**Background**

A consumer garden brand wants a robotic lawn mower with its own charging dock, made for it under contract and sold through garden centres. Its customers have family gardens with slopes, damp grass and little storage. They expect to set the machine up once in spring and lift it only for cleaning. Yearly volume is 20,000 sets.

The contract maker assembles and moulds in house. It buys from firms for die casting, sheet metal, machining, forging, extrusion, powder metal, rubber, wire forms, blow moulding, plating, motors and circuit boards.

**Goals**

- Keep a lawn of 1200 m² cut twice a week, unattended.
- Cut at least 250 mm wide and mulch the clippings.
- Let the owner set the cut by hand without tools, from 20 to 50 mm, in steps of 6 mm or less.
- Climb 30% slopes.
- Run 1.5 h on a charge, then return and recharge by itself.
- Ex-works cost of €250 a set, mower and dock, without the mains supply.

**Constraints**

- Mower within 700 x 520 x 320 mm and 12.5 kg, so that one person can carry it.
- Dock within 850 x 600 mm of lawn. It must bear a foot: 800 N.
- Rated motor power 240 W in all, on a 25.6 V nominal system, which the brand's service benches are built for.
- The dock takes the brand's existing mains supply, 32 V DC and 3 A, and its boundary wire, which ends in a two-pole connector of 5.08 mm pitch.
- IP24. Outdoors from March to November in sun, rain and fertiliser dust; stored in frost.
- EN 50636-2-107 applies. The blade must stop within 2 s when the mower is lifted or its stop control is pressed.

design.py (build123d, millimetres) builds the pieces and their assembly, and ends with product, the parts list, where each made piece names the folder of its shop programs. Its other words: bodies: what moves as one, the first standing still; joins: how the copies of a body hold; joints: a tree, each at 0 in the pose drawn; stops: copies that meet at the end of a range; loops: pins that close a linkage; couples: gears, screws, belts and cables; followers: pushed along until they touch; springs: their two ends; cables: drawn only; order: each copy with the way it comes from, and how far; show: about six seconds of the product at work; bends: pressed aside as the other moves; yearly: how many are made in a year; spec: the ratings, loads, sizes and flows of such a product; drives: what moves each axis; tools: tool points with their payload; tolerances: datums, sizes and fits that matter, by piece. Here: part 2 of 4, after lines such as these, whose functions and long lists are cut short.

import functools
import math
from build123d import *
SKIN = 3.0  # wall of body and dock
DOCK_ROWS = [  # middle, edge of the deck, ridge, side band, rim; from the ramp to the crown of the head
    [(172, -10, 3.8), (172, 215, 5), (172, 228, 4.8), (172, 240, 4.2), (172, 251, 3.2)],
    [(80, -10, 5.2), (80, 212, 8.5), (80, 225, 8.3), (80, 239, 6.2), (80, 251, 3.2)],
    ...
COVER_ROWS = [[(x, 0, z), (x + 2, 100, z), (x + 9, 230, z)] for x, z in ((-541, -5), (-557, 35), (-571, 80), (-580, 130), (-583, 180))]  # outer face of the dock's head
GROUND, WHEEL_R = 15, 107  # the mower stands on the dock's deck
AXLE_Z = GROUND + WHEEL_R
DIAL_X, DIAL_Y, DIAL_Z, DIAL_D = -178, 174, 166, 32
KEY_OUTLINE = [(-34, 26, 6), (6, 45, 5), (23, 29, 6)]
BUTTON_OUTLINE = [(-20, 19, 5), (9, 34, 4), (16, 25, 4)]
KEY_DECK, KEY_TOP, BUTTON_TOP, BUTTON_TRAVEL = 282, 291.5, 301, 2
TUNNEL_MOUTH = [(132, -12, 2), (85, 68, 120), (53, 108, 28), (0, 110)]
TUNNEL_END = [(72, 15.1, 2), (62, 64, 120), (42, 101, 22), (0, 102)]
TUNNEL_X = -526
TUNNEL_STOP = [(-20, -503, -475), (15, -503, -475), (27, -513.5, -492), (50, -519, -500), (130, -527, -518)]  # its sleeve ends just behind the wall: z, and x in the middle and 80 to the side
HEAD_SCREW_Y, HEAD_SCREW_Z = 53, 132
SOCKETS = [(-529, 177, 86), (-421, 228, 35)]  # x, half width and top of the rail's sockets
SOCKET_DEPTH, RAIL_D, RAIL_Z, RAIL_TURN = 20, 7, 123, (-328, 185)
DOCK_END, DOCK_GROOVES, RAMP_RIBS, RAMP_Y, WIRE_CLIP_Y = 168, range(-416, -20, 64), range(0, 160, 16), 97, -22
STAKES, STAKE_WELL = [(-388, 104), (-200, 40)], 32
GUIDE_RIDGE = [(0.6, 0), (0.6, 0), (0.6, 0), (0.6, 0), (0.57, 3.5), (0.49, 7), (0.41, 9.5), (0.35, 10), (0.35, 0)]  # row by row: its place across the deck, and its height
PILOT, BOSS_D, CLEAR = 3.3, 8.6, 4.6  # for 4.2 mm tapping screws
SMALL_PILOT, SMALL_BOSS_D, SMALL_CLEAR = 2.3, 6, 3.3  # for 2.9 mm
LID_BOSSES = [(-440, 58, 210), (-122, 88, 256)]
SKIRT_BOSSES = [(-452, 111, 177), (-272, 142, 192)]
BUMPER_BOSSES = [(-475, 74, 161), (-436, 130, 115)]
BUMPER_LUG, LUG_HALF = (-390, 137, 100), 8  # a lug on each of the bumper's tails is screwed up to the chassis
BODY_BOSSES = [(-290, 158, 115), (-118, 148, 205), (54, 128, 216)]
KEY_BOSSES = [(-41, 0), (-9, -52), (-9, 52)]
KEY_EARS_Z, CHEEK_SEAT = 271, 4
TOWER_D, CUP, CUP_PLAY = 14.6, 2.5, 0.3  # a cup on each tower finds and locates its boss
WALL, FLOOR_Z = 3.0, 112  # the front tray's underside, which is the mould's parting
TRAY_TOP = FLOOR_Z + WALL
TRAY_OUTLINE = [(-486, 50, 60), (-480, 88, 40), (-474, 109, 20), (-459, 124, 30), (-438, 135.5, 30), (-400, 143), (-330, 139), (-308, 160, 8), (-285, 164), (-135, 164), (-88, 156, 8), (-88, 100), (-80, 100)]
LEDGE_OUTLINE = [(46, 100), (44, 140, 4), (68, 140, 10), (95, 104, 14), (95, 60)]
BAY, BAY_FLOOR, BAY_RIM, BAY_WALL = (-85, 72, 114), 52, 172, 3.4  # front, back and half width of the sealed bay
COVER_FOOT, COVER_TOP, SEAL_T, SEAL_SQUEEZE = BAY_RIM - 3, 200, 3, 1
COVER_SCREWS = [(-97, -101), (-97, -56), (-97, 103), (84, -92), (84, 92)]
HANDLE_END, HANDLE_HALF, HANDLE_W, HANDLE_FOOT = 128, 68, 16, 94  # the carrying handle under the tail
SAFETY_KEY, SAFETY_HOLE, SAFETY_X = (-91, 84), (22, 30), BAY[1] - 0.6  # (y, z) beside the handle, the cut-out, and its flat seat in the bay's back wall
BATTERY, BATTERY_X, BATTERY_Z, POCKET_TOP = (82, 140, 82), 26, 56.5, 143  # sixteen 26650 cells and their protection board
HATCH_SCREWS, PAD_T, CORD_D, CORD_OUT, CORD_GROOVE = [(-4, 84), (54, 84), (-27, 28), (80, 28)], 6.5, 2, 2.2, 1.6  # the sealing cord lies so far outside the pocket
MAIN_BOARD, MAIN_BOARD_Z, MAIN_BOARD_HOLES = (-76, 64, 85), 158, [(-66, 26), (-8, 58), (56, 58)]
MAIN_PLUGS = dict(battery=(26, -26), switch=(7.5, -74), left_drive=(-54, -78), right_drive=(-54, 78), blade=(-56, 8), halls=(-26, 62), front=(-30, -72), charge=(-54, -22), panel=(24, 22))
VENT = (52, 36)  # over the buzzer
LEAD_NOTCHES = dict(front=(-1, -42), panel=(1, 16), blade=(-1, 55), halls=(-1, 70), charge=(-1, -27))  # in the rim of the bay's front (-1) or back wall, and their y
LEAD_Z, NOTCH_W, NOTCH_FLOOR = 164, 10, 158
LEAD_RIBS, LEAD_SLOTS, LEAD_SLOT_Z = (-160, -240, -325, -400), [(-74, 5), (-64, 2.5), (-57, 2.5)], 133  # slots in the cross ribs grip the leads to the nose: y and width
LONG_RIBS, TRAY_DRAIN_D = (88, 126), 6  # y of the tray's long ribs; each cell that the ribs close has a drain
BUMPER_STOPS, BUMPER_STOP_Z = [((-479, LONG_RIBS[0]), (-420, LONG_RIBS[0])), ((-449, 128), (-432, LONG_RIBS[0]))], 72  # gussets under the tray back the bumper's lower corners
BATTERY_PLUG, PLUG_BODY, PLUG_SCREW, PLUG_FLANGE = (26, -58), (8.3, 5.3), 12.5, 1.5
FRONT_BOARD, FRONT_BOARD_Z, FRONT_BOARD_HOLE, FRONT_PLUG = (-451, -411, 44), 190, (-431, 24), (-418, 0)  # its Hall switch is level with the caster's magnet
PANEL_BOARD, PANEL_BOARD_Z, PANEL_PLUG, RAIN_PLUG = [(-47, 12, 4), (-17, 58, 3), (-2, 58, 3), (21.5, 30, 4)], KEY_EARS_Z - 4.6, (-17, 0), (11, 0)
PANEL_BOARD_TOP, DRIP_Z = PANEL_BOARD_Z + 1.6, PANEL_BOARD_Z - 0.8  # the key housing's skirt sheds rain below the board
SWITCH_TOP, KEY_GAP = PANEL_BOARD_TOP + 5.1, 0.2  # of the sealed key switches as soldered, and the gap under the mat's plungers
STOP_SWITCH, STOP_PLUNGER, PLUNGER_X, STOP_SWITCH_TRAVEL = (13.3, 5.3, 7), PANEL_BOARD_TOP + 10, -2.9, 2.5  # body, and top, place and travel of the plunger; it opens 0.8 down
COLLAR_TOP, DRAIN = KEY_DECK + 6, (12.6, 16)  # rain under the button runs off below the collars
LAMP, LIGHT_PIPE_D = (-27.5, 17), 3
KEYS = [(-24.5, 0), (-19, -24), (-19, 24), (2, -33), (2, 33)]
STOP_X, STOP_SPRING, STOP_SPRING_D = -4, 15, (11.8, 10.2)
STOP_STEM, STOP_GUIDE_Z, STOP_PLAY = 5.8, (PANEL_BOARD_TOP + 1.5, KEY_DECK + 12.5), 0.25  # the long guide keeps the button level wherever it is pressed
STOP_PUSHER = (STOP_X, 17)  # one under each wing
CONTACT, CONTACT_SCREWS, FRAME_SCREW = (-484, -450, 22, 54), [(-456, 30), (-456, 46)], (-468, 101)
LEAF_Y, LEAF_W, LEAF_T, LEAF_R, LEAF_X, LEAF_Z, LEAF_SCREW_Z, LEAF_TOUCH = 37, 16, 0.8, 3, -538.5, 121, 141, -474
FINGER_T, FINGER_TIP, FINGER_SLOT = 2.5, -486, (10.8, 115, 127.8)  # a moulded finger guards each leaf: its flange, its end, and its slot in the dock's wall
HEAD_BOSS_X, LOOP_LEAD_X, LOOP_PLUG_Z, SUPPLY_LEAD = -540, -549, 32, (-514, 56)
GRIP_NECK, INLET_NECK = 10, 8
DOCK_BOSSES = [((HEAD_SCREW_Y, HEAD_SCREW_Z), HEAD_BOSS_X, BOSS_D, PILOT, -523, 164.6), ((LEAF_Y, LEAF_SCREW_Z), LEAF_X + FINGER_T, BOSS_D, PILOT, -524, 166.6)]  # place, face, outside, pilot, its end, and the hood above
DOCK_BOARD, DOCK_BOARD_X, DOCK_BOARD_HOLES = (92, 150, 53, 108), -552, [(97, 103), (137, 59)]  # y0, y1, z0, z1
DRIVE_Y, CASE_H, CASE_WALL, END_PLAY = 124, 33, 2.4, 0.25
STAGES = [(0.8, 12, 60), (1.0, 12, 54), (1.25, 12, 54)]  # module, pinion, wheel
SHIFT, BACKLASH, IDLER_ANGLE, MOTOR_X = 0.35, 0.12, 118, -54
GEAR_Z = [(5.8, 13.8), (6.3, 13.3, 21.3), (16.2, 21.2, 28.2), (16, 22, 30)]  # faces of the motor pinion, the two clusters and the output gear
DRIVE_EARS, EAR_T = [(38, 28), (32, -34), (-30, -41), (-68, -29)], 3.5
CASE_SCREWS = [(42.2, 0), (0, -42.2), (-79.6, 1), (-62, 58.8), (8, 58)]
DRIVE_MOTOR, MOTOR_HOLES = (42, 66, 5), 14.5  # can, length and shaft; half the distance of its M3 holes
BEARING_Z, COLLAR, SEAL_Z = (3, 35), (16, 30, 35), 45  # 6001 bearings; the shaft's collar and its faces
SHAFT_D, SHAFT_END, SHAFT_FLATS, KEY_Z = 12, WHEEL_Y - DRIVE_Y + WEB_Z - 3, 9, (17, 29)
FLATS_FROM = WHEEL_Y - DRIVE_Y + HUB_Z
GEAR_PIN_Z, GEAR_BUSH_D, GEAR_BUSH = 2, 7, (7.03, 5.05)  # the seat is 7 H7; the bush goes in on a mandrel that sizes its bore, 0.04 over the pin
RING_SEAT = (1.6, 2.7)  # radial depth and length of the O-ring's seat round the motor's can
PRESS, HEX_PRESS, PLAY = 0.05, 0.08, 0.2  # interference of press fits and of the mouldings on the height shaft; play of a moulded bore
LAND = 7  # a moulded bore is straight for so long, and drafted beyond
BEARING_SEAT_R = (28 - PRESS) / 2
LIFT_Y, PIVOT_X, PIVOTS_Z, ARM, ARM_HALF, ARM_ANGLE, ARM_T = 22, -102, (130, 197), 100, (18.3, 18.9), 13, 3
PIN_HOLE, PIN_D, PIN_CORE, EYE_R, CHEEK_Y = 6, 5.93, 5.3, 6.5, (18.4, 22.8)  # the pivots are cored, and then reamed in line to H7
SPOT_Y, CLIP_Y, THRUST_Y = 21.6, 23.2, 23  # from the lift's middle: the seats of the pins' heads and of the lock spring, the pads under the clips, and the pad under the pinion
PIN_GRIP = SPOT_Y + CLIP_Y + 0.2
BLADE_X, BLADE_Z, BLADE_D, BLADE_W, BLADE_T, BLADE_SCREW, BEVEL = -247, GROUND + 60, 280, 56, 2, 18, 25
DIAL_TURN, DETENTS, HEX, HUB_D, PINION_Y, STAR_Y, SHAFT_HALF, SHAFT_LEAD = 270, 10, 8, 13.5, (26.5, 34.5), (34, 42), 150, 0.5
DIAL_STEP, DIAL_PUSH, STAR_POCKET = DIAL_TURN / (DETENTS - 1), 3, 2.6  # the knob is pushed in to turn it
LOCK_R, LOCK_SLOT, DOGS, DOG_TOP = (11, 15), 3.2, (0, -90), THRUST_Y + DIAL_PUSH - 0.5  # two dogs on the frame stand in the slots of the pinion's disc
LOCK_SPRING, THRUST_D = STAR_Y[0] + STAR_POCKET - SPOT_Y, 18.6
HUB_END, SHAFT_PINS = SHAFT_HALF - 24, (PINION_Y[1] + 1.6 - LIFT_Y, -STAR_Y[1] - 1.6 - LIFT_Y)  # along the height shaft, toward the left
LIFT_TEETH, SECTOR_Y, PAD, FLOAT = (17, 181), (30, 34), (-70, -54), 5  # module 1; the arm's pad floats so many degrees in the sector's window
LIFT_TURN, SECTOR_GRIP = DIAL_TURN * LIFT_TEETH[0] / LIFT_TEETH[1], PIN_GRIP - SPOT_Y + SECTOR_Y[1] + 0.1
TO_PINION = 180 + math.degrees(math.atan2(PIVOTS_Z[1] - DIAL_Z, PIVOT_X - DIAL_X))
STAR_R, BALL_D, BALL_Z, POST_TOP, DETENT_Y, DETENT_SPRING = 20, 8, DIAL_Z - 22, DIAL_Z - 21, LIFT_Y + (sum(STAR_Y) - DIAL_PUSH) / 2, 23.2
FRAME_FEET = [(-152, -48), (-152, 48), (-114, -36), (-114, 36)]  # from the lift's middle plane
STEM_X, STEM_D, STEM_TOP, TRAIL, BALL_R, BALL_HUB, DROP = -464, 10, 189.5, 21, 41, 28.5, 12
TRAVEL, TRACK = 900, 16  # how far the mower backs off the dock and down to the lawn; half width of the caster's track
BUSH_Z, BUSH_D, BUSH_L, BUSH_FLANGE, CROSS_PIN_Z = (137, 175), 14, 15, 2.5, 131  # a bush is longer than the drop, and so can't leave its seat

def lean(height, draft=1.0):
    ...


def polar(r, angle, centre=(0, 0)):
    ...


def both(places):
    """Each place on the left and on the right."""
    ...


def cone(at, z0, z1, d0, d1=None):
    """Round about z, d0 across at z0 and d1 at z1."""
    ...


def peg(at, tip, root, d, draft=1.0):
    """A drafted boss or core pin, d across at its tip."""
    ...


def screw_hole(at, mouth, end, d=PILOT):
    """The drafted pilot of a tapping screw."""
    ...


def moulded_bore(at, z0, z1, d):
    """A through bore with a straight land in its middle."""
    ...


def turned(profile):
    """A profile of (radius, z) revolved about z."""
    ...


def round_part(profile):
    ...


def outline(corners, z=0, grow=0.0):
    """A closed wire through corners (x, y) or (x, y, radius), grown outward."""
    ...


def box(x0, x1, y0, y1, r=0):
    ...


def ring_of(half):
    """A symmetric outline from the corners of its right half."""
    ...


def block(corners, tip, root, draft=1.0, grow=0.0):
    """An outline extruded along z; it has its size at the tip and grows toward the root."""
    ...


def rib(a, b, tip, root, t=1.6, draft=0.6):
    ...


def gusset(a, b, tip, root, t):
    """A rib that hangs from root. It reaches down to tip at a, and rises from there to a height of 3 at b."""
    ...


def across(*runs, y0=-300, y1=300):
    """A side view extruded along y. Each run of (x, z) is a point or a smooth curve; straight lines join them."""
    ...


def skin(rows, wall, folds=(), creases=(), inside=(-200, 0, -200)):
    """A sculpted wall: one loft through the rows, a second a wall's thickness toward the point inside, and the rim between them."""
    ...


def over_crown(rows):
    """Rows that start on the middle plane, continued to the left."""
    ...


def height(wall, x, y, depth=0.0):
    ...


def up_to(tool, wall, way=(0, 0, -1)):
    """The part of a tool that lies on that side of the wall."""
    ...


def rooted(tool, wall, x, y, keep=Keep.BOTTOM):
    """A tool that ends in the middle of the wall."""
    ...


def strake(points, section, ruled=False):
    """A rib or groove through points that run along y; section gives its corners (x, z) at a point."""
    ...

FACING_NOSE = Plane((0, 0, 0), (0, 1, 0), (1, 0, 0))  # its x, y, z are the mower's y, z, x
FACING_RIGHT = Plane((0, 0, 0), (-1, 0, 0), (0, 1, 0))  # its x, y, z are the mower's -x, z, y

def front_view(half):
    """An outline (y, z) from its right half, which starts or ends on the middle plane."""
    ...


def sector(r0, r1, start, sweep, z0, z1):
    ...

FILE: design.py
# ================================================================ Dock
@functools.cache
def dock_skin():
    """The right half of the dock, with the ridge that guides the caster."""
    rows = []
    for k, (middle, edge, *band) in enumerate(DOCK_ROWS):
        share, high = GUIDE_RIDGE[min(k, len(GUIDE_RIDGE) - 1)]
        ridge = [Vector(middle) + (Vector(edge) - Vector(middle)) * (share + step) + (0, 0, lift) for step, lift in ((-0.075, 0), (0, high), (0.075, 0))]
        rows.append([middle, *ridge, edge, *band])
    return skin(rows, SKIN, folds=[1, 2, 3, 4, 5, 6, 7, 8], creases=[1, 2, 3, 4, 5], inside=(-700, 0, -500))


def deck_line(x, reach, start):
    """Points across the right half of the dock at x, on its deck and side band."""
    k = next(i for i, row in enumerate(DOCK_ROWS) if row[0][0] <= x)
    a, b = DOCK_ROWS[k - 1], DOCK_ROWS[k]
    ys = [p[1] + (q[1] - p[1]) * (x - p[0]) / (q[0] - p[0]) + 0.5 for p, q in zip(a[1:4], b[1:4])]
    return [(x, y, height(dock_skin(), x, y)) for y in (start, *(y for y in ys if y < reach - 3), reach)]


def dock_ribs():
    """Lines across the right half of the deck, under which ribs stand on the ground."""
    rows = dock_skin().points[2:7]
    rows += [[(p + q) / 2 for p, q in zip(a, b)] for a, b in zip(rows[2:], rows[3:])]
    return [[(row[0].X, p.Y + 0.3, p.Z) for p in row[:-2]] for row in rows]


@functools.cache
def dock_blank():
    wall = dock_skin()
    with BuildPart() as half:
        add(wall)
        ribs = [deck_line(x, 246 - max(x - 112, 0) / 3, RAMP_Y) for x in RAMP_RIBS]
        add([strake(line, lambda x, z: [(x - 2.4, z - 0.6), (x - 1.1, z + 3.5), (x + 1.1, z + 3.5), (x + 2.4, z - 0.6)], True) for line in ribs])
        add([strake(line, lambda x, z: [(x - 0.8 - z / 80, z - 2), (x + 0.8 + z / 80, z - 2), (x + 0.8, 0), (x - 0.8, 0)], True) for line in dock_ribs()])
        # The caster runs in a track down the middle
        track = lambda x, z: FACING_NOSE * outline([(TRACK - 0.8, z - 1.2), (TRACK + 3, z - 1.2), (TRACK + 2.2, z + 3.1), (TRACK, z + 3.1)], x)
        add(Solid.make_loft([track(x, GROUND * (1 - (x - STEM_X + TRAIL) / TRAVEL)) for x in (STEM_X - TRAIL - 2, DOCK_END - 12)], ruled=True))
        add([strake(deck_line(x, 244, 142 + x * 0.17), lambda x, z: [(x - 1.6, z + 1), (x - 0.6, z - 0.9), (x + 0.6, z - 0.9), (x + 1.6, z + 1)], True) for x in DOCK_GROOVES], mode=Mode.SUBTRACT)
        # The rail's sockets, the lower one with a gusset, and the wells for the stakes
        for x, y, top in SOCKETS:
            gusset = Pos(x, y) * across((0, top - 6), (-16, top - 30), (0, top - 30), y0=-1.2, y1=1.2) if top < 50 else None
            add(rooted(peg((x, y), top, -20, 12.5) + gusset, wall, x, y, Keep.TOP))
        add([peg((x, y), 0, height(wall, x, y) - 1.5, STAKE_WELL + 3, 3) for x, y in STAKES])
        # Behind the wall, the bosses for the head cover and the contact hang from the hood
        for (y, z), x, d, *_ in DOCK_BOSSES:
            tool = FACING_NOSE * block([(y - d / 2, z - d / 2, d / 2 - 0.2), (y + d / 2, z - d / 2, d / 2 - 0.2), (y + d / 2 + 0.6, 176), (y - d / 2 - 0.6, 176)], x, -510, 0)
            add(up_to(tool, wall, (-1, 0, -1)))
        drained = [cone((x, y), top - SOCKET_DEPTH, top, RAIL_D - 2 * PRESS) + cone((x, y), top - 45, top - SOCKET_DEPTH, RAIL_D - 2, RAIL_D - 1.2) for x, y, top in SOCKETS]
        add(drained + [peg(at, SKIN, 20, STAKE_WELL - 1.5, 3) + cone(at, -1, 4, 14) for at in STAKES], mode=Mode.SUBTRACT)
        add(block([(-650, 0), (DOCK_END, 0), (DOCK_END, 130, 300), (DOCK_END - 16, 253, 24), (90, 256), (-650, 256)], 200, 0, 0), mode=Mode.INTERSECT)
    return half.part


def dock_cores():
    """What the side core forms in the right half of the dock: the caster's tunnel, the contact's slot, and a pilot and a pocket in each boss."""
    half, foot, top = FINGER_SLOT
    slot = box(LEAF_Y - half, LEAF_Y + half, foot, top, 1)
    cores = [FACING_NOSE * core for core in (block(front_view(TUNNEL_END), -486, -650, 0.55), block(slot, -505, -650, 0.55))]
    for (y, z), x, d, hole, end, roof in DOCK_BOSSES:
        under_hood = across((-650, 120), (-520, 120), (-520, roof - 11.4), (HEAD_BOSS_X, roof), (-650, roof + 1.2))
        pocket = FACING_NOSE * block(box(y - d / 2 + 2, y + d / 2 - 2, z + hole / 2 + 2.4, 170, 0.8), end - 2, -650, 0.55)
        cores += [FACING_NOSE * (cone((y, z), -650, x, hole + 0.6) + screw_hole((y, z), x, end, hole)), pocket & under_hood]
    return cores


def make_dock_plate():
    with BuildPart() as plate:
        add(dock_blank())
        add(dock_cores(), mode=Mode.SUBTRACT)
        mirror(about=Plane.XZ)
    return plate.part


def head_outline(grow):
    rim = [Vector(p.Y, p.Z) for p in (row[-1] for row in dock_skin().points[11:27])]
    rim = [p + Vector(a.Y - b.Y, b.X - a.X).normalized() * -grow for a, p, b in zip([rim[0], *rim], rim, [*rim[1:], rim[-1]])]
    return [*rim, *[Vector(-p.X, p.Y) for p in reversed(rim)]]


def head_blank():
    face = skin(over_crown(COVER_ROWS), SKIN)
    arch = head_outline(-3.8)
    edge = Wire([Edge.make_spline(arch), Edge.make_line(arch[-1], arch[0])])
    sections = lambda grow: [outline(front_view(TUNNEL_MOUTH), -590, grow), outline(front_view(TUNNEL_END), TUNNEL_X, grow + 0.8), outline(front_view(TUNNEL_END), -470, grow - 0.2)]
    tunnel = lambda grow: FACING_NOSE * Solid.make_loft(sections(grow), ruled=True)
    beyond = lambda y: Wire.make_polygon([(side if y else middle, y, z) for z, middle, side in TUNNEL_STOP] + [(-440, y, 130), (-440, y, -20)])
    with BuildPart() as cover:
        add(face)
        add(up_to(tunnel(2.5), face, (1, 0, 0)) - Solid.make_loft([beyond(y) for y in (-80, 0, 80)], ruled=True))
        add(FACING_NOSE * Solid.extrude(Pos(0, 0, -600) * Face(edge), (0, 0, 130)), mode=Mode.INTERSECT)
        add(tunnel(0), mode=Mode.SUBTRACT)
        # Deep wells for its two screws, and bosses for the board
        wells = [(y, HEAD_SCREW_Z) for y in (-HEAD_SCREW_Y, HEAD_SCREW_Y)]
        pegs = [peg(at, HEAD_BOSS_X, -600, 13.4, 0.6) for at in wells] + [peg(at, DOCK_BOARD_X, -600, SMALL_BOSS_D, 0.6) for at in DOCK_BOARD_HOLES]
        add([up_to(FACING_NOSE * tool, face, (1, 0, 0)) for tool in pegs])
        holes = [peg(at, HEAD_BOSS_X - WALL, -600, 9, 0.6) + cone(at, HEAD_BOSS_X - 4, HEAD_BOSS_X, CLEAR) for at in wells] + [screw_hole(at, DOCK_BOARD_X, DOCK_BOARD_X - 9, SMALL_PILOT) for at in DOCK_BOARD_HOLES]
        add([FACING_NOSE * tool for tool in holes], mode=Mode.SUBTRACT)
        # A clip for the loop wire
        add([FACING_NOSE * block(box(WIRE_CLIP_Y + s * 1.4, WIRE_CLIP_Y + s * 4, 1, 5.4, 0.8), -552, -543, 0.6) for s in (-1, 1)])
    return cover.part


def head_cores():
    """The hole in the tunnel's roof for the loop lead, and the one in its left wall for the supply's inlet."""
    return [cone((LOOP_LEAD_X, 0), 100, 260, GRIP_NECK), FACING_RIGHT * cone((-SUPPLY_LEAD[0], SUPPLY_LEAD[1]), -290, -58, INLET_NECK)]


def make_head_cover():
    with BuildPart() as cover:
        add(head_blank())
        add(head_cores(), mode=Mode.SUBTRACT)
    return cover.part


def rail_path():
    """Corners and bend radii of the guide rail's centre line, on the mower's left."""
    (x0, y0, z0), (x1, y1, z1) = SOCKETS
    return [((x0, -y0, z0 - SOCKET_DEPTH), 0), ((x0, -y0, RAIL_Z), 16), ((RAIL_TURN[0], 9 - RAIL_TURN[1], RAIL_Z), 8), ((RAIL_TURN[0], -9 - RAIL_TURN[1], RAIL_Z), 8), ((x1, -y1, RAIL_Z), 16), ((x1, -y1, z1 - SOCKET_DEPTH), 0)]


def bent(path, d):
    """Round rod along corners with bend radii."""
    points, edges = [Vector(p) for p, _ in path], []
    start = points[0]
    for a, p, b, (_, r) in zip(points, points[1:], points[2:], path[1:]):
        u, v = (p - a).normalized(), (b - p).normalized()
        back = r * math.tan(math.radians(u.get_angle(v)) / 2)
        edges += [Edge.make_line(start, p - u * back), Edge.make_tangent_arc(p - u * back, u, p + v * back)]
        start = p + v * back
    return Solid.sweep(Face(Wire.make_circle(d / 2, Plane(points[0], z_dir=points[1] - points[0]))), Wire([*edges, Edge.make_line(start, points[-1])]))


def make_guide_rail():
    with BuildPart() as rail:
        add(bent(rail_path(), RAIL_D))
    return rail.part


# ================================================================ Chassis
def bay_outline():
    return box(BAY[0], BAY[1], -BAY[2], BAY[2], 7)


def pocket_outline():
    return box(BATTERY_X - BATTERY[0] / 2 - 0.6, BATTERY_X + BATTERY[0] / 2 + 0.6, -BATTERY[1] / 2 - 0.6, BATTERY[1] / 2 + 0.6, 1.9)


def shell_towers():
    return [t for t in both(LID_BOSSES + SKIRT_BOSSES + BUMPER_BOSSES + BODY_BOSSES) if t[2] > TRAY_TOP]


def towers():
    """Hollow towers from the tray to the skin's bosses and the inner cover; their screws go in from below."""
    return shell_towers() + [(x, y, COVER_FOOT) for x, y in COVER_SCREWS]


def cups():
    """The room in the cup on each of the skin's towers. The bumper slides in from the nose, where its cups are open."""
    d = BOSS_D + CUP_PLAY
    return ([cone((x, y), z, z + CUP, d, d + 1.8) for x, y, z in shell_towers()]
            + [block([(x + 1, y - d / 2 - 0.1), (x + 1, y + d / 2 + 0.1), (x - 9, y + d), (x - 9, y - d)], z, z + CUP, 20) for x, y, z in both(BUMPER_BOSSES[:1])])


def handle_and_ledge():
    """The rear ledge, and the handle: a trough in a U round the room for the fingers."""
    outer = [(BAY[1] - 1.5, -HANDLE_HALF), (HANDLE_END, -HANDLE_HALF, 26), (HANDLE_END, HANDLE_HALF, 26), (BAY[1] - 1.5, HANDLE_HALF)]
    inner = box(BAY[1] - 20, HANDLE_END - HANDLE_W, HANDLE_W - HANDLE_HALF, HANDLE_HALF - HANDLE_W, 26 - HANDLE_W)
    under = [(FLOOR_Z, 0), (HANDLE_FOOT + 5, 0.3), (HANDLE_FOOT + 1.5, 1.6), (HANDLE_FOOT, 4.5)]  # height, and how far the sides have drawn in
    rounded = lambda corners, way, steps: Solid.make_loft([outline(corners, z, way * inset) for z, inset in steps], ruled=True)
    body = rounded([(BAY[1] - 12, y, *r) if x < BAY[1] else (x, y, *r) for x, y, *r in outer], -1, [(TRAY_TOP, 0.1), *under]) & block(box(BAY[1] - 1.5, 200, -100, 100), HANDLE_FOOT - 1, TRAY_TOP + 1, 0)
    hollow = block([(BAY[1] - 2.95 if x < BAY[1] else x, y, *r) for x, y, *r in outer], HANDLE_FOOT + WALL, TRAY_TOP + 1, 1, -3.3) - block(inner, TRAY_TOP + 2, HANDLE_FOOT, 1, 3)
    ribs = [rib((HANDLE_END - HANDLE_W + 1, y), (HANDLE_END - 1, y), TRAY_TOP + 1, HANDLE_FOOT + 1, 1.6) for y in (-28, 0, 28)]
    drains = [cone((HANDLE_END - HANDLE_W / 2, s * y), HANDLE_FOOT - 1, HANDLE_FOOT + 5, 3) for y in (14, 38) for s in (-1, 1)]
    drains += [block(box(BAY[1] + 0.1, BAY[1] + 7, *sorted((s * (HANDLE_HALF + 0.2), s * (HANDLE_HALF + 11)))), FLOOR_Z - 0.1, TRAY_TOP + 1) for s in (-1, 1)]  # in the ledge, where the battery pocket's walls join
    return block(ring_of(LEDGE_OUTLINE), TRAY_TOP, FLOOR_Z) + body - rounded(inner, 1, [(TRAY_TOP, 0.1), *under]) - (hollow - ribs) - drains


def notch_place(lead):
    """The middle of a lead where it crosses the bay's rim."""
    side, y = LEAD_NOTCHES[lead]
    return Pos(BAY[side > 0] + side * rim_middle(), y, LEAD_Z)


def notch_shape(half_length):
    return block(box(-half_length, half_length, -NOTCH_W / 2, NOTCH_W / 2), NOTCH_FLOOR - LEAD_Z, BAY_RIM - LEAD_Z, 2)


def posts():
    """Hollow posts under the boards: x, y, foot, top."""
    return [(x, y, BAY_FLOOR, MAIN_BOARD_Z) for x, y in both(MAIN_BOARD_HOLES[:1])] + [(x, y, FLOOR_Z, FRONT_BOARD_Z) for x, y in both([FRONT_BOARD_HOLE])]


def plug_outline(grow):
    """The body of the battery's plug, about its middle."""
    x, y = PLUG_BODY
    return box(-x - grow, x + grow, -y - grow, y + grow, 1.5)


def plug_screws():
    return [(BATTERY_PLUG[0] + side * PLUG_SCREW, BATTERY_PLUG[1]) for side in (-1, 1)]


def drive_place(side):
    return Pos(0, side * DRIVE_Y, AXLE_Z) * Rot(-90 * side, 0, 0)


@functools.cache
def chassis_blank():
    x0, x1, half = BAY
    slim = -lean(FLOOR_Z - BAY_FLOOR, 0.55)
    low_screws = [(x, y) for x, y, z in both(BUMPER_BOSSES + BODY_BOSSES) if z == TRAY_TOP] + [(x, LIFT_Y + y) for x, y in FRAME_FEET]
    with BuildPart() as chassis:
        # Tray, rear ledge and the bay's walls
        add([block(ring_of(TRAY_OUTLINE), TRAY_TOP, FLOOR_Z), handle_and_ledge(), block(bay_outline(), BAY_FLOOR, FLOOR_Z, 0.55, slim), block(bay_outline(), BAY_RIM, FLOOR_Z, 0.55, slim)])
        add(block(bay_outline(), BAY_FLOOR + WALL, BAY_RIM + 1, 0.55, slim - BAY_WALL), mode=Mode.SUBTRACT)
        # Battery pocket, open below
        roof = box(BATTERY_X - BATTERY[0] / 2 - 3.6, x1 - 2, -BATTERY[1] / 2 - 3.6, BATTERY[1] / 2 + 3.6)
        add(block([(x, y, 5 * (x < 0)) for x, y, _ in roof], POCKET_TOP + WALL, FLOOR_Z, 0.55) + block([(x - 0.33 * (x < 0) - 0.9 * (x > 0), y + math.copysign(0.33, y), 5.33 * (x < 0)) for x, y, _ in roof], FLOOR_Z, BAY_FLOOR + 1, 0.55))
        # Towers, posts, ribs and the caster's well
        add([peg((x, y), z + CUP * ((x, y, z) in shell_towers()), FLOOR_Z + 1, TOWER_D, 0.6) for x, y, z in towers()]
            + [peg((x, y), top - 11, foot + 1, 11.5, 0.6) + peg((x, y), top, top - 12, SMALL_BOSS_D) for x, y, foot, top in posts()]
            + [peg(at, MAIN_BOARD_Z, POCKET_TOP + 1, SMALL_BOSS_D) for at in both(MAIN_BOARD_HOLES[1:])]
            + [peg(at, BAY_FLOOR + 14, BAY_FLOOR + 1, BOSS_D) for at in both(HATCH_SCREWS[:3])] + [peg(at, POCKET_TOP + 11, POCKET_TOP + 1, SMALL_BOSS_D) for at in plug_screws()]
            + [peg((x, y), BAY_FLOOR, FLOOR_Z, BOSS_D, 0.55) + rib((x1 - 2, y), (x - 2, y), BAY_FLOOR + 0.5, FLOOR_Z, 1.4, 0.55) for x, y in both(HATCH_SCREWS[3:])]
            + [peg(at, FLOOR_Z - 6, FLOOR_Z + 1, SMALL_BOSS_D) for at in both(CONTACT_SCREWS)] + [peg(at, FLOOR_Z - 9, FLOOR_Z + 1, BOSS_D) for at in both([FRAME_SCREW])]
            + [peg((x, y), z, FLOOR_Z + 1, BOSS_D) for x, y, z in both([BUMPER_LUG])] + [gusset(a, b, BUMPER_STOP_Z, FLOOR_Z + 1, 2) for ends in BUMPER_STOPS for a, b in (ends, [(x, -y) for x, y in ends])]
            + [peg((STEM_X, 0), BUSH_Z[0] + WALL, FLOOR_Z + 1, 37) + peg((STEM_X, 0), BUSH_Z[1], BUSH_Z[0] + 1, 19.6, 0.6)])
        near, far = LONG_RIBS
        ribs = [((-460, s * near), (x0 + 2, s * near), 42) for s in (-1, 1)] + [((-418, s * far), (-92, s * far), 36) for s in (-1, 1)] + [((x, -far), (x, far), 26) for x in LEAD_RIBS[2:]]
        ribs += [((x, inner), (x, math.copysign(far, inner)), 30) for x in LEAD_RIBS[:2] for inner in (-50, near)] + [((STEM_X + 17, 0), (-400, 0), 16)]
        ribs += [((x, s * (DIAL_Y - 25)), (x, s * (DIAL_Y - 11.7)), 55) for x in (DIAL_X - 12, DIAL_X + 12) for s in (-1, 1)]  # they back the dials' bezels
        add([rib(a, b, TRAY_TOP + high, FLOOR_Z + 1, 2) for a, b, high in ribs])
        add([block(pocket_outline(), POCKET_TOP, BAY_FLOOR - 1, 0.55)]
            + [peg((x, y), z - WALL, FLOOR_Z - 1, 9.4, 0.6) + cone((x, y), z - 4, z + 1, CLEAR) for x, y, z in towers()]
            + [peg((x, y), top - 13.5, foot - 1, 7, 0.6) for x, y, foot, top in posts()]
            + [screw_hole((x, y), top, top - 10, SMALL_PILOT) for x, y, top in [(x, y, top) for x, y, _, top in posts()] + [(*at, MAIN_BOARD_Z) for at in both(MAIN_BOARD_HOLES[1:])]]
            + [screw_hole(at, BAY_FLOOR, BAY_FLOOR + 11.8) for at in both(HATCH_SCREWS)] + [peg(at, BAY_FLOOR + 11.8, TRAY_TOP + 1, 4.2, 0.55) for at in both(HATCH_SCREWS[3:])]
            + [screw_hole(at, POCKET_TOP, POCKET_TOP + 9, SMALL_PILOT) for at in plug_screws()]
            + [screw_hole(at, TRAY_TOP, FLOOR_Z - 10, SMALL_PILOT) for at in both(CONTACT_SCREWS)] + [screw_hole(at, TRAY_TOP, FLOOR_Z - 10) for at in both([FRAME_SCREW])]
            + [cone(at, FLOOR_Z, TRAY_TOP, CLEAR) for at in low_screws] + [screw_hole((x, y), z, FLOOR_Z) for x, y, z in both([BUMPER_LUG])]
            + [Pos(BATTERY_PLUG) * block(plug_outline(0.2), POCKET_TOP - 1, POCKET_TOP + 4, 0)] + cups(), mode=Mode.SUBTRACT)
        # Notches for the leads' grommets, and slots that hold the leads on their way to the nose
        add([notch_place(lead) * notch_shape(3) for lead in LEAD_NOTCHES]
            + [rib((x - 3, y), (x + 3, y), LEAD_SLOT_Z, TRAY_TOP + 31, w) for x in LEAD_RIBS for y, w in LEAD_SLOTS], mode=Mode.SUBTRACT)
        # Drains of the cells between the ribs
        cells = [(a + b) / 2 for a, b in zip(LEAD_RIBS, LEAD_RIBS[1:])]
        add([peg(at, FLOOR_Z, TRAY_TOP, TRAY_DRAIN_D) for at in both([(x, (near + far) / 2) for x in cells]) + [(cells[-1], 0)]], mode=Mode.SUBTRACT)
        # Seats of the caster's bushes
        (low, high), seat = BUSH_Z, BUSH_L + 0.5
        add(Pos(STEM_X, 0) * turned([(0, FLOOR_Z - 1), (16.2, FLOOR_Z - 1), (15.6, low), (BUSH_D / 2 + 0.4, low), (BUSH_D / 2, low + 0.4), (BUSH_D / 2, low + seat), (6.6, low + seat), (6.7, high - seat), (BUSH_D / 2, high - seat),
                                     (BUSH_D / 2, high - 0.4), (BUSH_D / 2 + 0.4, high), (0, high)]), mode=Mode.SUBTRACT)
        # Window for the motor housing and the arms
        add([cone((BLADE_X - 1, LIFT_Y), FLOOR_Z - 1, TRAY_TOP + 1, 112), block(box(BLADE_X, -189, LIFT_Y - 27, LIFT_Y + 27, 2), FLOOR_Z - 1, TRAY_TOP + 1, 0),
             block(box(BLADE_X, -122, LIFT_Y - 19, LIFT_Y + 19, 2), FLOOR_Z - 1, TRAY_TOP + 1, 0)], mode=Mode.SUBTRACT)
    return chassis.part


def drive_slide(side):
    """The side core that forms a drive unit's bosses and its motor's hole."""
    depth = BAY[2] - DRIVE_Y
    return drive_place(side) * (block(box(-82, 43, -48, 48, 4), depth - 2, 150, 0.5) + cone((MOTOR_X, 0), depth - 6, depth, DRIVE_MOTOR[0] + 0.7, DRIVE_MOTOR[0] + 0.9))


def safety_slide():
    """The side core that forms the seat and the cut-out of the safety switch."""
    (y, z), (w, h) = SAFETY_KEY, SAFETY_HOLE
    hole = box(y - w / 2, y + w / 2, z - h / 2, z + h / 2, 0.5)
    return FACING_NOSE * (block(hole, SAFETY_X - 5, SAFETY_X, 0) + block(hole, SAFETY_X, 180, 0.55, 2))


def make_chassis():
    root, can = BAY[2] - DRIVE_Y - 1.4, DRIVE_MOTOR[0]
    with BuildPart() as chassis:
        add(chassis_blank())
        # Bosses for the drive units, and a collar round each motor, whose seat squeezes the O-ring on to the can
        add([drive_place(side) * part for side in (-1, 1) for part in [peg(at, 0, root, BOSS_D) for at in DRIVE_EARS] + [peg((MOTOR_X, 0), 0, root, can + 9)]])
        seat, length = can / 2 + RING_SEAT[0], RING_SEAT[1]
        bore = Pos(MOTOR_X, 0) * turned([(0, root - 4.6), (can / 2 + 0.3, root - 4.6), (can / 2 + 0.45, -length), (seat, -length), (seat, -0.7), (seat + 0.4, 0), (0, 0)])
        add([drive_place(side) * part for side in (-1, 1) for part in [screw_hole(at, 0, -10.6) for at in DRIVE_EARS] + [bore]] + [safety_slide()], mode=Mode.SUBTRACT)
    return chassis.part


def rim_middle():
    """The offset of the middle of the bay's rim from the bay's outline; it is negative, as the rim lies inside."""
    return -lean(FLOOR_Z - BAY_FLOOR, 0.55) - (BAY_WALL - lean(BAY_RIM - BAY_FLOOR - WALL, 0.55)) / 2


def seal_outlines():
    x0, x1, half = BAY
    return [box(x0 - g, x1 + g, -half - g, half + g, 7 + g) for g in (round(rim_middle() + side * 1.8, 2) for side in (1, -1))]


def make_bay_seal():
    outside, inside = seal_outlines()
    with BuildPart() as seal:
        add(block(outside, 0, SEAL_T, 0))
        add(block(inside, 0, SEAL_T, 0), mode=Mode.SUBTRACT)
    return seal.part


def make_inner_cover():
    m, seat = rim_middle(), BAY_RIM + SEAL_T - SEAL_SQUEEZE
    plan = [(x, y, 9) for x, y, _ in bay_outline()]
    centre = Vector((BAY[0] + BAY[1]) / 2, 0)
    with BuildPart() as cover:
        add([block(bay_outline(), seat + 2.6, COVER_FOOT, 1, m + 4.2), block(plan, COVER_TOP, seat + 1, 2, m - 3.2)])
        for x, y in COVER_SCREWS:
            inward = math.copysign(9.6, centre.X - x)
            add(peg((x, y), COVER_FOOT + 14, COVER_FOOT, BOSS_D) + block(box(*sorted((x, x + inward)), y - 2, y + 2), seat + 2, COVER_FOOT))
        # The groove for the seal, and the hollow
        add(block(bay_outline(), seat, BAY_RIM - 4, 1, m + 2.1) - block(bay_outline(), BAY_RIM - 5, seat + 1, 1, m - 2.2), mode=Mode.SUBTRACT)
        add(block(plan, COVER_TOP - WALL, BAY_RIM - 4, 2, m - 5.9), mode=Mode.SUBTRACT)
        add([rib((x, -BAY[2] + 6), (x, BAY[2] - 6), COVER_TOP - 9, COVER_TOP - 1, 1.6) for x in (-28, 6, 42)])
        add([screw_hole(at, COVER_FOOT, COVER_FOOT + 11.8) for at in COVER_SCREWS] + [cone(VENT, COVER_TOP - 4, COVER_TOP + 1, 10)], mode=Mode.SUBTRACT)
    return cover.part

def make_battery_hatch():
    with BuildPart() as hatch:
        (front, _), (back, y) = HATCH_SCREWS[2:]
        add(block(ring_of([(front - 6, 93, 10), (BAY[1] + 1, 93, 10), (BAY[1] + 1, y + 18, 3), (back + 6, y + 12, 5), (back + 6, y - 12, 5), (BAY[1] + 1, y - 18, 3)]), BAY_FLOOR - WALL, BAY_FLOOR, 3))
        add(block(pocket_outline(), BAY_FLOOR + 4, BAY_FLOOR - 1, 2, 0.3) - block(pocket_outline(), BAY_FLOOR - 2, BAY_FLOOR + 5, 2, -1.7))  # locating lip
        add(block(pocket_outline(), BAY_FLOOR - CORD_GROOVE, BAY_FLOOR, 2, CORD_OUT + 1.25) - block(pocket_outline(), BAY_FLOOR + 1, BAY_FLOOR - 2, 2, CORD_OUT - 1.35), mode=Mode.SUBTRACT)
        add([cone(at, BAY_FLOOR - 4, BAY_FLOOR, CLEAR) for at in both(HATCH_SCREWS)], mode=Mode.SUBTRACT)
    return hatch.part


def board(corners, holes, *windows, pegs=()):
    with BuildPart() as plate:
        add(block(corners, 0, 1.6, 0))
        add([cone(at, 0, 1.6, 3.2) for at in holes] + [cone(at, 0, 1.6, 3) for at in pegs] + [block(window, 0, 1.6, 0) for window in windows], mode=Mode.SUBTRACT)
    return plate.part


def board_shapes():
    """Outline, mounting holes and windows of each circuit board."""
    (x0, x1, half), (f0, f1, wide) = MAIN_BOARD, FRONT_BOARD
    x, y = BATTERY_PLUG
    notch = [(x - 7, -half, 2), (x - 7, y + 7, 4), (x + 7, y + 7, 4), (x + 7, -half, 2)]  # the battery's lead comes up through it
    (u, v), edge = DRAIN, PANEL_BOARD[-1][0]
    spout = [(edge, v + 3.6), (u - 3.6, v + 3.6, 2), (u - 3.6, v - 3.6, 2), (edge, v - 3.6)]  # the key housing's drain passes it
    return dict(main=([(x0, -half, 3), *notch, (x1, -half, 3), (x1, half, 3), (x0, half, 3)], both(MAIN_BOARD_HOLES)), front=(box(f0, f1, -wide, wide, 3), both([FRONT_BOARD_HOLE])),
                panel=(ring_of(PANEL_BOARD + spout), KEY_BOSSES, box(STOP_X - 5.5, STOP_X + 5.5, -5.5, 5.5, 4)), dock=(box(*DOCK_BOARD, 2), DOCK_BOARD_HOLES))


def make_main_board():
    x, y = MAIN_PLUGS["blade"]
    return board(*board_shapes()["main"], pegs=[(x + 3, y - 8), (x + 3, y + 8)])  # of the blade motor's Mega-Fit socket


def make_sensor_board():
    return board(*board_shapes()["front"])


def make_panel_board():
    return board(*board_shapes()["panel"])


def make_dock_board():
    return board(*board_shapes()["dock"])


def contact_shape():
    """Outline and screw holes of a charging contact, about its middle."""
    x0, x1, y0, y1 = CONTACT
    return box((x0 - x1) / 2, (x1 - x0) / 2, (y0 - y1) / 2, (y1 - y0) / 2, 3), [(x - (x0 + x1) / 2, y - (y0 + y1) / 2) for x, y in CONTACT_SCREWS]


def make_charging_contact():
    corners, holes = contact_shape()
    with BuildPart() as contact:
        add(block(corners, 0, 1, 0))
        add([cone(at, 0, 1, SMALL_CLEAR) for at in holes], mode=Mode.SUBTRACT)
    return contact.part


# ================================================================ Keys and stop button
def make_key_housing():
    keys, roof, low, (foot, top) = ring_of(KEY_OUTLINE), ring_of(PANEL_BOARD), PANEL_BOARD_TOP, STOP_GUIDE_Z
    with BuildPart() as housing:
        # The flange roofs the board over, and its skirt hangs below it all round
        add([block(keys, KEY_DECK, low, 1, -0.3), block(roof, KEY_EARS_Z, DRIP_Z, 1, 1.9)])
        add([block(keys, KEY_DECK - 3, low - 1, 1, -2.3), block(roof, low, DRIP_Z - 1, 1, 0.3)], mode=Mode.SUBTRACT)
        # The button's guide, which is the spring's spigot; collars round its pushers; and two drains past the board
        add([peg((STOP_X, 0), end, KEY_DECK - 1, 9.4, 0.6) for end in (foot, top)] + [peg(at, COLLAR_TOP, KEY_DECK - 1, 8) for at in both([STOP_PUSHER])] + [peg(at, PANEL_BOARD_Z - 2, KEY_DECK - 1, 5.6) for at in both([DRAIN])])
        add(block(keys, KEY_DECK + 3, KEY_DECK - 1, 1, -1.6 + lean(KEY_TOP - 5.5 - KEY_DECK) + PRESS / 2) - block(keys, KEY_DECK - 2, KEY_DECK + 4, 1, -2.9))  # the key mat is stretched over this rim
        add([cone(at, low, KEY_EARS_Z, SMALL_CLEAR) for at in KEY_BOSSES] + [peg(at, KEY_DECK - 4, COLLAR_TOP, 4.6, 0.55) for at in both([STOP_PUSHER])] + [peg(at, PANEL_BOARD_Z - 2, KEY_DECK, 3, 0.55) for at in both([DRAIN])]
            + [peg((STOP_X, 0), foot, top, STOP_STEM + STOP_PLAY, 0.55)] + [cone(at, KEY_DECK - 4, KEY_DECK + 1, 4.2) for at in KEYS]
            + [cone(at, KEY_DECK - 4, KEY_DECK + 1, LIGHT_PIPE_D - PRESS) for at in both([LAMP])], mode=Mode.SUBTRACT)
    return housing.part


def mat_blank():
    keys, hole = ring_of(KEY_OUTLINE), ring_of(BUTTON_OUTLINE)
    with BuildPart() as mat:
        add(block(keys, KEY_TOP - 1.2, KEY_DECK, 1, -0.05) + block(keys, KEY_TOP, KEY_TOP - 1.2, 40, -1.057))
        add(block(keys, KEY_TOP - 2.5, KEY_DECK - 1, 1, -1.6) - block(hole, KEY_DECK - 2, KEY_TOP, 1, 1.6), mode=Mode.SUBTRACT)
        add(block(hole, KEY_DECK - 1, KEY_TOP + 1, 1, 0.4), mode=Mode.SUBTRACT)
        add([peg(at, SWITCH_TOP + KEY_GAP, KEY_TOP - 2, 3.3, 0.6) for at in KEYS])  # plungers
        add([cone(at, KEY_TOP - 3, KEY_TOP + 1, LIGHT_PIPE_D - 0.3) for at in both([LAMP])], mode=Mode.SUBTRACT)  # they seal round the light pipes
        # Grooves part the keys
        add([rib(a, b, KEY_TOP - 0.8, KEY_TOP + 1, 1, 10) for s in (-1, 1) for a, b in (((-37, s * 13), (-18, s * 10)), ((-12, s * 40), (-4, s * 24)), ((20, s * 42), (8, s * 30)))], mode=Mode.SUBTRACT)
    return mat.part


def mat_barbs():
    """They are pulled through the key housing's deck, and hold the mat down."""
    return [cone(at, KEY_DECK - 5.6, KEY_DECK - 3.05, 3.2, 5) for at in KEYS]


def make_key_mat():
    with BuildPart() as mat:
        add(mat_blank())
        add(mat_barbs())
    return mat.part


def make_stop_button():
    plan, low, crown = ring_of(BUTTON_OUTLINE), KEY_DECK + BUTTON_TRAVEL, 90
    dome = lambda r: Pos(STOP_X - 4, 0, BUTTON_TOP - crown) * Rot(90, 0, 0) * Solid.make_sphere(r)
    with BuildPart() as button:
        add(block(plan, BUTTON_TOP + 1, low, 2, -0.7) & dome(crown))
        fillet(button.faces().filter_by(GeomType.SPHERE).edges(), 2)
        add(block(plan, BUTTON_TOP + 1, low - 1, 2, -2.7) & dome(crown - 2.4), mode=Mode.SUBTRACT)
        stems = [peg((STOP_X, 0), STOP_GUIDE_Z[0], BUTTON_TOP, STOP_STEM, 0.55) + peg((STOP_X, 0), KEY_DECK + STOP_SPRING, BUTTON_TOP, STOP_SPRING_D[0] + 1)]
        stems += [peg(at, STOP_PLUNGER, BUTTON_TOP, 4, 0.55) for at in both([STOP_PUSHER])]
        add([stem & dome(crown - 1.2) for stem in stems])
        add(screw_hole((STOP_X, 0), STOP_GUIDE_Z[0], STOP_GUIDE_Z[0] + 22, SMALL_PILOT), mode=Mode.SUBTRACT)
    return button.part


def tube(outside, bore, length):
    with BuildPart() as part:
        with BuildSketch():
            Circle(outside / 2)
            Circle(bore / 2, mode=Mode.SUBTRACT)
        extrude(amount=length)
    return part.part


def make_stop_spring():
    return tube(*STOP_SPRING_D, STOP_SPRING)


# ================================================================ Drive unit
def gear_centres():
    """Where the motor, the two clusters and the output shaft lie."""
    a, b, c = (m * (pinion + wheel) / 2 for m, pinion, wheel in STAGES)
    motor, second = Vector(MOTOR_X, 0), Vector(polar(c, IDLER_ANGLE))
    span = second - motor
    first = motor + span.normalized().rotate(Axis.Z, math.degrees(math.acos((a * a + span.length**2 - b * b) / (2 * a * span.length)))) * a
    return [(p.X, p.Y) for p in (motor, first, second, Vector())]


def gear_turns():
    """The angle of each shaft at which its teeth mesh."""
    centres, turns = gear_centres(), [0.0]
    for (_, pinion, wheel), p, q in zip(STAGES[::-1], centres[-2::-1], centres[::-1]):
        line = math.degrees(math.atan2(q[1] - p[1], q[0] - p[0]))
        turns.insert(0, (line + 180 / pinion + (line + 180 - turns[0]) * wheel / pinion) % (360 / pinion))
    return turns


def teeth(module, count, shift):
    """The outline of an involute gear of 20 degrees, with a tooth on +x."""
    pitch, pressure = module * count / 2, math.radians(20)
    base, tip, root = pitch * math.cos(pressure), pitch + module * (0.95 + shift), pitch - module * (1.25 - shift)
    involute = lambda r: math.tan(a := math.acos(min(base / r, 1))) - a
    half = lambda r: math.degrees((module * (math.pi / 2 + 2 * shift * math.tan(pressure) - BACKLASH / 2)) / (2 * pitch) + involute(pitch) - involute(r))
    start = max(root, base)
    radii, edges = [start, start + (tip - start) * 0.45, tip], []
    for k in range(count):
        at = lambda r, side, k=k: polar(r, k * 360 / count + side * half(r))
        edges += [Edge.make_three_point_arc(*(at(r, -1) for r in radii)), Edge.make_line(at(tip, -1), at(tip, 1)), Edge.make_three_point_arc(*(at(r, 1) for r in radii[::-1]))]
        gap = [at(start, 1), at(root, 1), at(root, -1, k + 1), at(start, -1, k + 1)] if root < base - 0.01 else [at(start, 1), at(start, -1, k + 1)]
        edges += [Edge.make_line(p, q) for p, q in zip(gap, gap[1:])]
    return Face(Wire(edges))


def toothed(stage, wheel, z0, z1):
    module, *counts = STAGES[stage]
    return Solid.extrude(Pos(0, 0, z0) * teeth(module, counts[wheel], -SHIFT if wheel else SHIFT), (0, 0, z1 - z0))


def d_shape(d, flat, z0, z1):
    """A round with one flat, that far from its axis."""
    return cone((0, 0), z0, z1, d) & block(box(-d, flat, -d, d), z0, z1, 0)


def make_motor_pinion():
    with BuildPart() as pinion:
        add(toothed(0, 0, *GEAR_Z[0]))
        add(d_shape(DRIVE_MOTOR[2] + 0.1, 2.05, *GEAR_Z[0]), mode=Mode.SUBTRACT)  # the flat drives it, retaining compound holds it
    return pinion.part


def make_first_cluster_gear():
    low, middle, top = GEAR_Z[1]
    with BuildPart() as cluster:
        add([toothed(0, 1, low, middle), toothed(1, 0, middle, top)])
        add(turned([(4.9, low), (20, low), (19.8, low + 4.2), (5.1, low + 4.2)]), mode=Mode.SUBTRACT)
        add(moulded_bore((0, 0), low, top, 5 + PLAY), mode=Mode.SUBTRACT)
    return cluster.part


def make_second_cluster_gear(bore=GEAR_BUSH_D):
    low, middle, top = GEAR_Z[2]
    with BuildPart() as cluster:
        add([toothed(1, 1, low, middle), toothed(2, 0, middle, top)])
        add(cone((0, 0), low, top, bore), mode=Mode.SUBTRACT)
    return cluster.part


def output_bore(z0, z1):
    return cone((0, 0), z0, z1, SHAFT_D + 0.1) + block(box(0, 8.1, -2.05, 2.05, 0.5), z0, z1, 0)  # keyway to DIN 6885


def make_output_gear():
    low, middle, top = GEAR_Z[3]
    with BuildPart() as gear:
        add([toothed(2, 1, middle, top), cone((0, 0), low, middle, 22)])
        add(output_bore(low, top), mode=Mode.SUBTRACT)
    return gear.part


def case_outline():
    """The inside of the gear case: tangents round the wheels and the motor."""
    circles = [(Vector(c), r) for c, r in zip(gear_centres(), (21.5, 26.5, 29.5, 36.5))]
    normals = []
    for (p, r), (q, s) in zip(circles, circles[1:] + circles[:1]):
        normals.append((q - p).normalized().rotate(Axis.Z, math.degrees(math.acos((r - s) / (q - p).length))))
    return [(*tuple(p + (a + b) * (r / (1 + a.dot(b))))[:2], r - 0.5) for (p, r), a, b in zip(circles, normals[-1:] + normals, normals)]


def make_gear_case():
    motor, first, second, _ = gear_centres()
    seat = BEARING_Z[0]
    with BuildPart() as case:
        add([block(case_outline(), CASE_H, 0, 0.55, CASE_WALL + 0.3)] + [peg(at, CASE_H, 0, SMALL_BOSS_D + 0.4, 0.55) for at in CASE_SCREWS])
        for x, y in DRIVE_EARS:
            inward = (Vector(max(x, MOTOR_X) if x < 0 else 0, 0) - Vector(x, y)).normalized() * 9
            add(peg((x, y), EAR_T, 0, 11) + rib((x, y), (x + inward.X, y + inward.Y), EAR_T, 0, 10, 1))
        add(block(case_outline(), 3, CASE_H + 1, 0.55), mode=Mode.SUBTRACT)
        add([peg(first, GEAR_Z[1][0] - 0.2, 2, 9.4), peg(second, GEAR_Z[2][0] - 0.2, 2, 9.4), peg((0, 0), seat + 8, 2, 33)])
        add([turned([(0, seat - 1), (11, seat - 1), (11, seat), (BEARING_SEAT_R, seat), (BEARING_SEAT_R, seat + 7.5), (14.5, seat + 8), (0, seat + 8)])]  # seat of a 6001 bearing
            + [cone(at, GEAR_PIN_Z, 20, 5) for at in (first, second)] + [cone(at, 0, EAR_T, CLEAR) for at in DRIVE_EARS]
            + [cone(motor, 0, 3, 13.1)] + [cone((MOTOR_X + s * MOTOR_HOLES, 0), 0, 3, 3.4) for s in (-1, 1)]
            + [screw_hole(at, CASE_H, CASE_H - 9, SMALL_PILOT) + peg(at, CASE_H - 9, 0, 2.9, 0.55) for at in CASE_SCREWS], mode=Mode.SUBTRACT)
    return case.part


def make_gear_lid():
    _, first, second, _ = gear_centres()
    top, seat = CASE_H + 3, BEARING_Z[1]
    with BuildPart() as lid:
        add([block(case_outline(), top, CASE_H, 1, CASE_WALL + 0.25)] + [peg(at, top, CASE_H, SMALL_BOSS_D + 1.4) for at in CASE_SCREWS])
        add(block(case_outline(), CASE_H - 2, CASE_H + 1, 1, 0.1) - block(case_outline(), CASE_H + 2, CASE_H - 3, 1, -1.4))  # locating lip
        add([peg(first, GEAR_Z[1][2] + 0.3, CASE_H + 1, 9.4), peg(second, GEAR_Z[2][2] + 0.3, CASE_H + 1, 9.4)])
        add(turned([(0, top - 1), (17.3, top - 1), (17, seat + 10.5), (14.2, seat + 10.5), (14, SEAL_Z + 5), (0, SEAL_Z + 5)]))
        add([Rot(0, 0, a) * rib((16, 0), (34, 0), top + 4, top - 1, 1.8) for a in range(30, 360, 60)])
        # Seats of the 6001 bearing and of the 12 x 22 x 5 lip seal
        add([turned([(0, CASE_H), (14.5, CASE_H), (BEARING_SEAT_R, seat + 0.5), (BEARING_SEAT_R, seat + 8 + END_PLAY), (10, seat + 8 + END_PLAY), (10, SEAL_Z), (11, SEAL_Z), (11, SEAL_Z + 4.5), (11.5, SEAL_Z + 5), (0, SEAL_Z + 5)])]
            + [peg(at, GEAR_PIN_Z + 32.2, 20, 5.03, 0.55) for at in (first, second)] + [cone(at, CASE_H, top, SMALL_CLEAR) for at in CASE_SCREWS], mode=Mode.SUBTRACT)
    return lid.part


def shaft_profile():
    """(radius, z) of the wheel shaft from its inner end."""
    r, (collar, low, high), start = SHAFT_D / 2, COLLAR, BEARING_Z[0]
    return [(r - 0.5, start), (r, start + 0.5), (r, low), (collar / 2, low), (collar / 2, high), (r, high), (r, SHAFT_END - 0.8), (r - 0.8, SHAFT_END)]


def key_shape(play=0.0):
    low, high = KEY_Z
    return Plane.YZ * block(box(-2 - play, 2 + play, low - play, high + play, 1.99), 3.5, 7.5, 0)


def make_wheel_shaft():
    with BuildPart() as shaft:
        add(turned([(0, BEARING_Z[0]), *shaft_profile(), (0, SHAFT_END)]))
        add(key_shape(), mode=Mode.SUBTRACT)
        add([block(box(s * SHAFT_FLATS / 2, s * 10, -7, 7), FLATS_FROM, SHAFT_END, 0) for s in (-1, 1)], mode=Mode.SUBTRACT)
        add(turned([(0, SHAFT_END), (2.5, SHAFT_END), (2.5, SHAFT_END - 12), (2.1, SHAFT_END - 12), (2.1, SHAFT_END - 16), (0, SHAFT_END - 17.3)]), mode=Mode.SUBTRACT)  # M5
    return shaft.part


# ================================================================ Deck lift; these pieces lie in a frame whose y is up and whose z points to the mower's left
def arm(width, pad, cored):
    """A link between two pins. The upper one reaches out to the left into the sector."""
    def half(way):
        end = way * width
        eyes = [peg(at, end, 0, 2 * EYE_R - 0.6, 0.9) for at in ((0, 0), (-ARM, 0))]
        return eyes + [rib((-2, 0), (2 - ARM, 0), end - way * 0.5, 0, ARM_T - 0.5, 0.8)]

    with BuildPart() as link:
        add(half(1) + half(-1))
        add(block(box(-ARM + 4, -4, -4, 4), 1.2, 0, 1) + block(box(-ARM + 4, -4, -4, 4), -1.2, 0, 1))
        if pad:
            add(block(box(*PAD, -2, 2), SECTOR_Y[1] + 2, 0, 0.55, -0.06))
        add([(moulded_bore if cored else cone)(at, -width, width, PIN_CORE if cored else PIN_HOLE) for at in ((0, 0), (-ARM, 0))], mode=Mode.SUBTRACT)
    return link.part


def make_upper_arm(cored=False):
    return arm(ARM_HALF[1], True, cored)


def make_lower_arm(cored=False):
    return arm(ARM_HALF[0], False, cored)


def pin_profile(grip):
    """(radius, z) of a headed pin with the groove for a DIN 6799 clip of 5."""
    r = PIN_D / 2
    return [(0, 1.8), (4.6, 1.8), (5, 1.4), (5, 0), (r, 0), (r, -grip), (2.5, -grip), (2.5, -grip - 0.75), (r, -grip - 0.75), (r, -grip - 2.4), (r - 0.5, -grip - 3), (0, -grip - 3)]


def make_lift_pin():
    return round_part(pin_profile(PIN_GRIP))


def make_sector_pin():
    return round_part(pin_profile(SECTOR_GRIP))


def hexagon(flats, r=0):
    return [(*polar(flats / math.sqrt(3), 60 * k), r) for k in range(6)]


def hex_socket(end, mouth, straight=LAND):
    """It grips the height shaft at its end, and opens toward its mouth."""
    corners, land = hexagon(HEX - HEX_PRESS), end + math.copysign(straight, mouth - end)
    return block(corners, end, land, 0) + block(corners, land, mouth, 0.6)


def lock_slot(width, root):
    return box(LOCK_R[0] + root, LOCK_R[1] + 0.5, -width / 2, width / 2, 0.4)


def make_height_pinion():
    """Its slotted disc locks each setting on the frame's dogs. Teeth, dogs, detent and the hubs' seats are greased, so that the lock spring slides it home."""
    (low, high), end = PINION_Y, CHEEK_Y[0] - DIAL_PUSH
    with BuildPart() as pinion:
        add(cone((0, 0), THRUST_Y, low, 2 * LOCK_R[1]))
        with PolarLocations(0, round(360 / DIAL_STEP)):
            add(block(lock_slot(LOCK_SLOT, 0), low, THRUST_Y, 1), mode=Mode.SUBTRACT)
        add([Solid.extrude(Pos(0, 0, low) * Rot(0, 0, TO_PINION) * teeth(1, LIFT_TEETH[0], 0), (0, 0, high - low)), cone((0, 0), end + 0.6, THRUST_Y, HUB_D), cone((0, 0), end, end + 0.6, HUB_D - 0.8, HUB_D)])
        add(hex_socket(high, end), mode=Mode.SUBTRACT)
    return pinion.part


def make_lift_sector():
    """The stop that carries the upper arm; the pinion runs in its toothed slot. It lies as that arm does."""
    (low, high), (small, count) = SECTOR_Y, LIFT_TEETH
    pitch, centre, last = count / 2, (count - small) / 2, TO_PINION + ARM_ANGLE
    first, step = last - LIFT_TURN, 360 / count
    slot = lambda r: [sector(centre - r, centre + r, first, LIFT_TURN, low, high)] + [cone(polar(centre, a), low, high, 2 * r) for a in (first, last)]
    gap = [(pitch + rise, side * (math.pi / 4 + BACKLASH / 4 - rise * math.tan(math.radians(20)))) for rise, side in ((-1.4, -1), (1.25, -1), (1.25, 1), (-1.4, 1))]
    window = [(PAD[0] - 1, -2), (PAD[1] + 1, -2)] + [tuple(Vector(x, 2).rotate(Axis.Z, -FLOAT))[:2] for x in (PAD[1] + 1, PAD[0] - 1)]
    with BuildPart() as lever:
        add(block([(7, 6, 5), (-38, 6, 20), (-50, 14, 8), (-94, 14, 6), polar(pitch + 4.5, first - 3), polar(centre, last), polar(centre, last + 9), (7, -6, 5)], low, high, 0))
        add(slot(13) + [sector(centre, pitch + 4.5, first - 4, LIFT_TURN + 9, low, high), peg((0, 0), SPOT_Y + 0.1, low, 11, 0.55)])
        add([part & cone((0, 0), low, high, count - 1.8) for part in slot(small / 2 + 1.4)], mode=Mode.SUBTRACT)
        add([Rot(0, 0, last - k * step) * block(gap, low, high, 0) for k in range(-2, round(LIFT_TURN / step) + 3)], mode=Mode.SUBTRACT)
        add([moulded_bore((0, 0), SPOT_Y + 0.1, high, PIN_D + PLAY), block(window, low, high, 0), block([(-18, -4, 1.5), (-44, -4, 4), (-61, -13, 4), (-54, -36, 4)], low, high, 0)], mode=Mode.SUBTRACT)
    return lever.part


def make_detent_wheel():
    low, high = (-z for z in STAR_Y)
    apex = DIAL_Z - BALL_Z - BALL_D / 2 / math.sin(math.radians(50))
    blocked = math.degrees(math.atan2(7, DIAL_Z - POST_TOP))  # the post's corner ends the turn both ways
    with BuildPart() as wheel:
        add([cone((0, 0), low, high, 2 * STAR_R), sector(STAR_R - 1, STAR_R + 4, DIAL_TURN + blocked, 360 - DIAL_TURN - 2 * blocked, high, low)])
        add([Rot(0, 0, k * DIAL_STEP) * block([(apex, 0), polar(8, -50, (apex, 0)), polar(8, 50, (apex, 0))], low, high, 0) for k in range(DETENTS)], mode=Mode.SUBTRACT)
        add([cone((0, 0), *z, 2 * apex - 3.6) + sector(apex - 3, STAR_R + 1.5, DIAL_TURN + blocked + 7, 346 - DIAL_TURN - 2 * blocked, *z) for z in ((low - STAR_POCKET, low + 1), (high - 1, high + STAR_POCKET))], mode=Mode.SUBTRACT)
        add([cone((0, 0), -CHEEK_Y[0] - 0.2, high, HUB_D), peg((0, 0), -SPOT_Y - DIAL_PUSH, high + 4, HUB_D + 1.3, 0.6)])  # its shoulder ends the push
        add(hex_socket(high, -CHEEK_Y[0]), mode=Mode.SUBTRACT)
    return wheel.part


def make_detent_spring():
    return tube(7.6, 5.8, DETENT_SPRING)


def make_lock_spring():
    return tube(18, 15.4, LOCK_SPRING)


def make_height_shaft():
    with BuildPart() as shaft:
        add(block(hexagon(HEX), -SHAFT_HALF, SHAFT_HALF, 0))
        r = HEX / 2 - SHAFT_LEAD
        add(turned([(0, -SHAFT_HALF), (r, -SHAFT_HALF), (r + 2, 2 - SHAFT_HALF), (r + 2, SHAFT_HALF - 2), (r, SHAFT_HALF), (0, SHAFT_HALF)]), mode=Mode.INTERSECT)
        add([Pos(0, 0, z) * Rot(90, 0, 0) * cone((0, 0), -HEX, HEX, 3) for z in SHAFT_PINS], mode=Mode.SUBTRACT)  # two pins shut in the pinion and the detent wheel
    return shaft.part
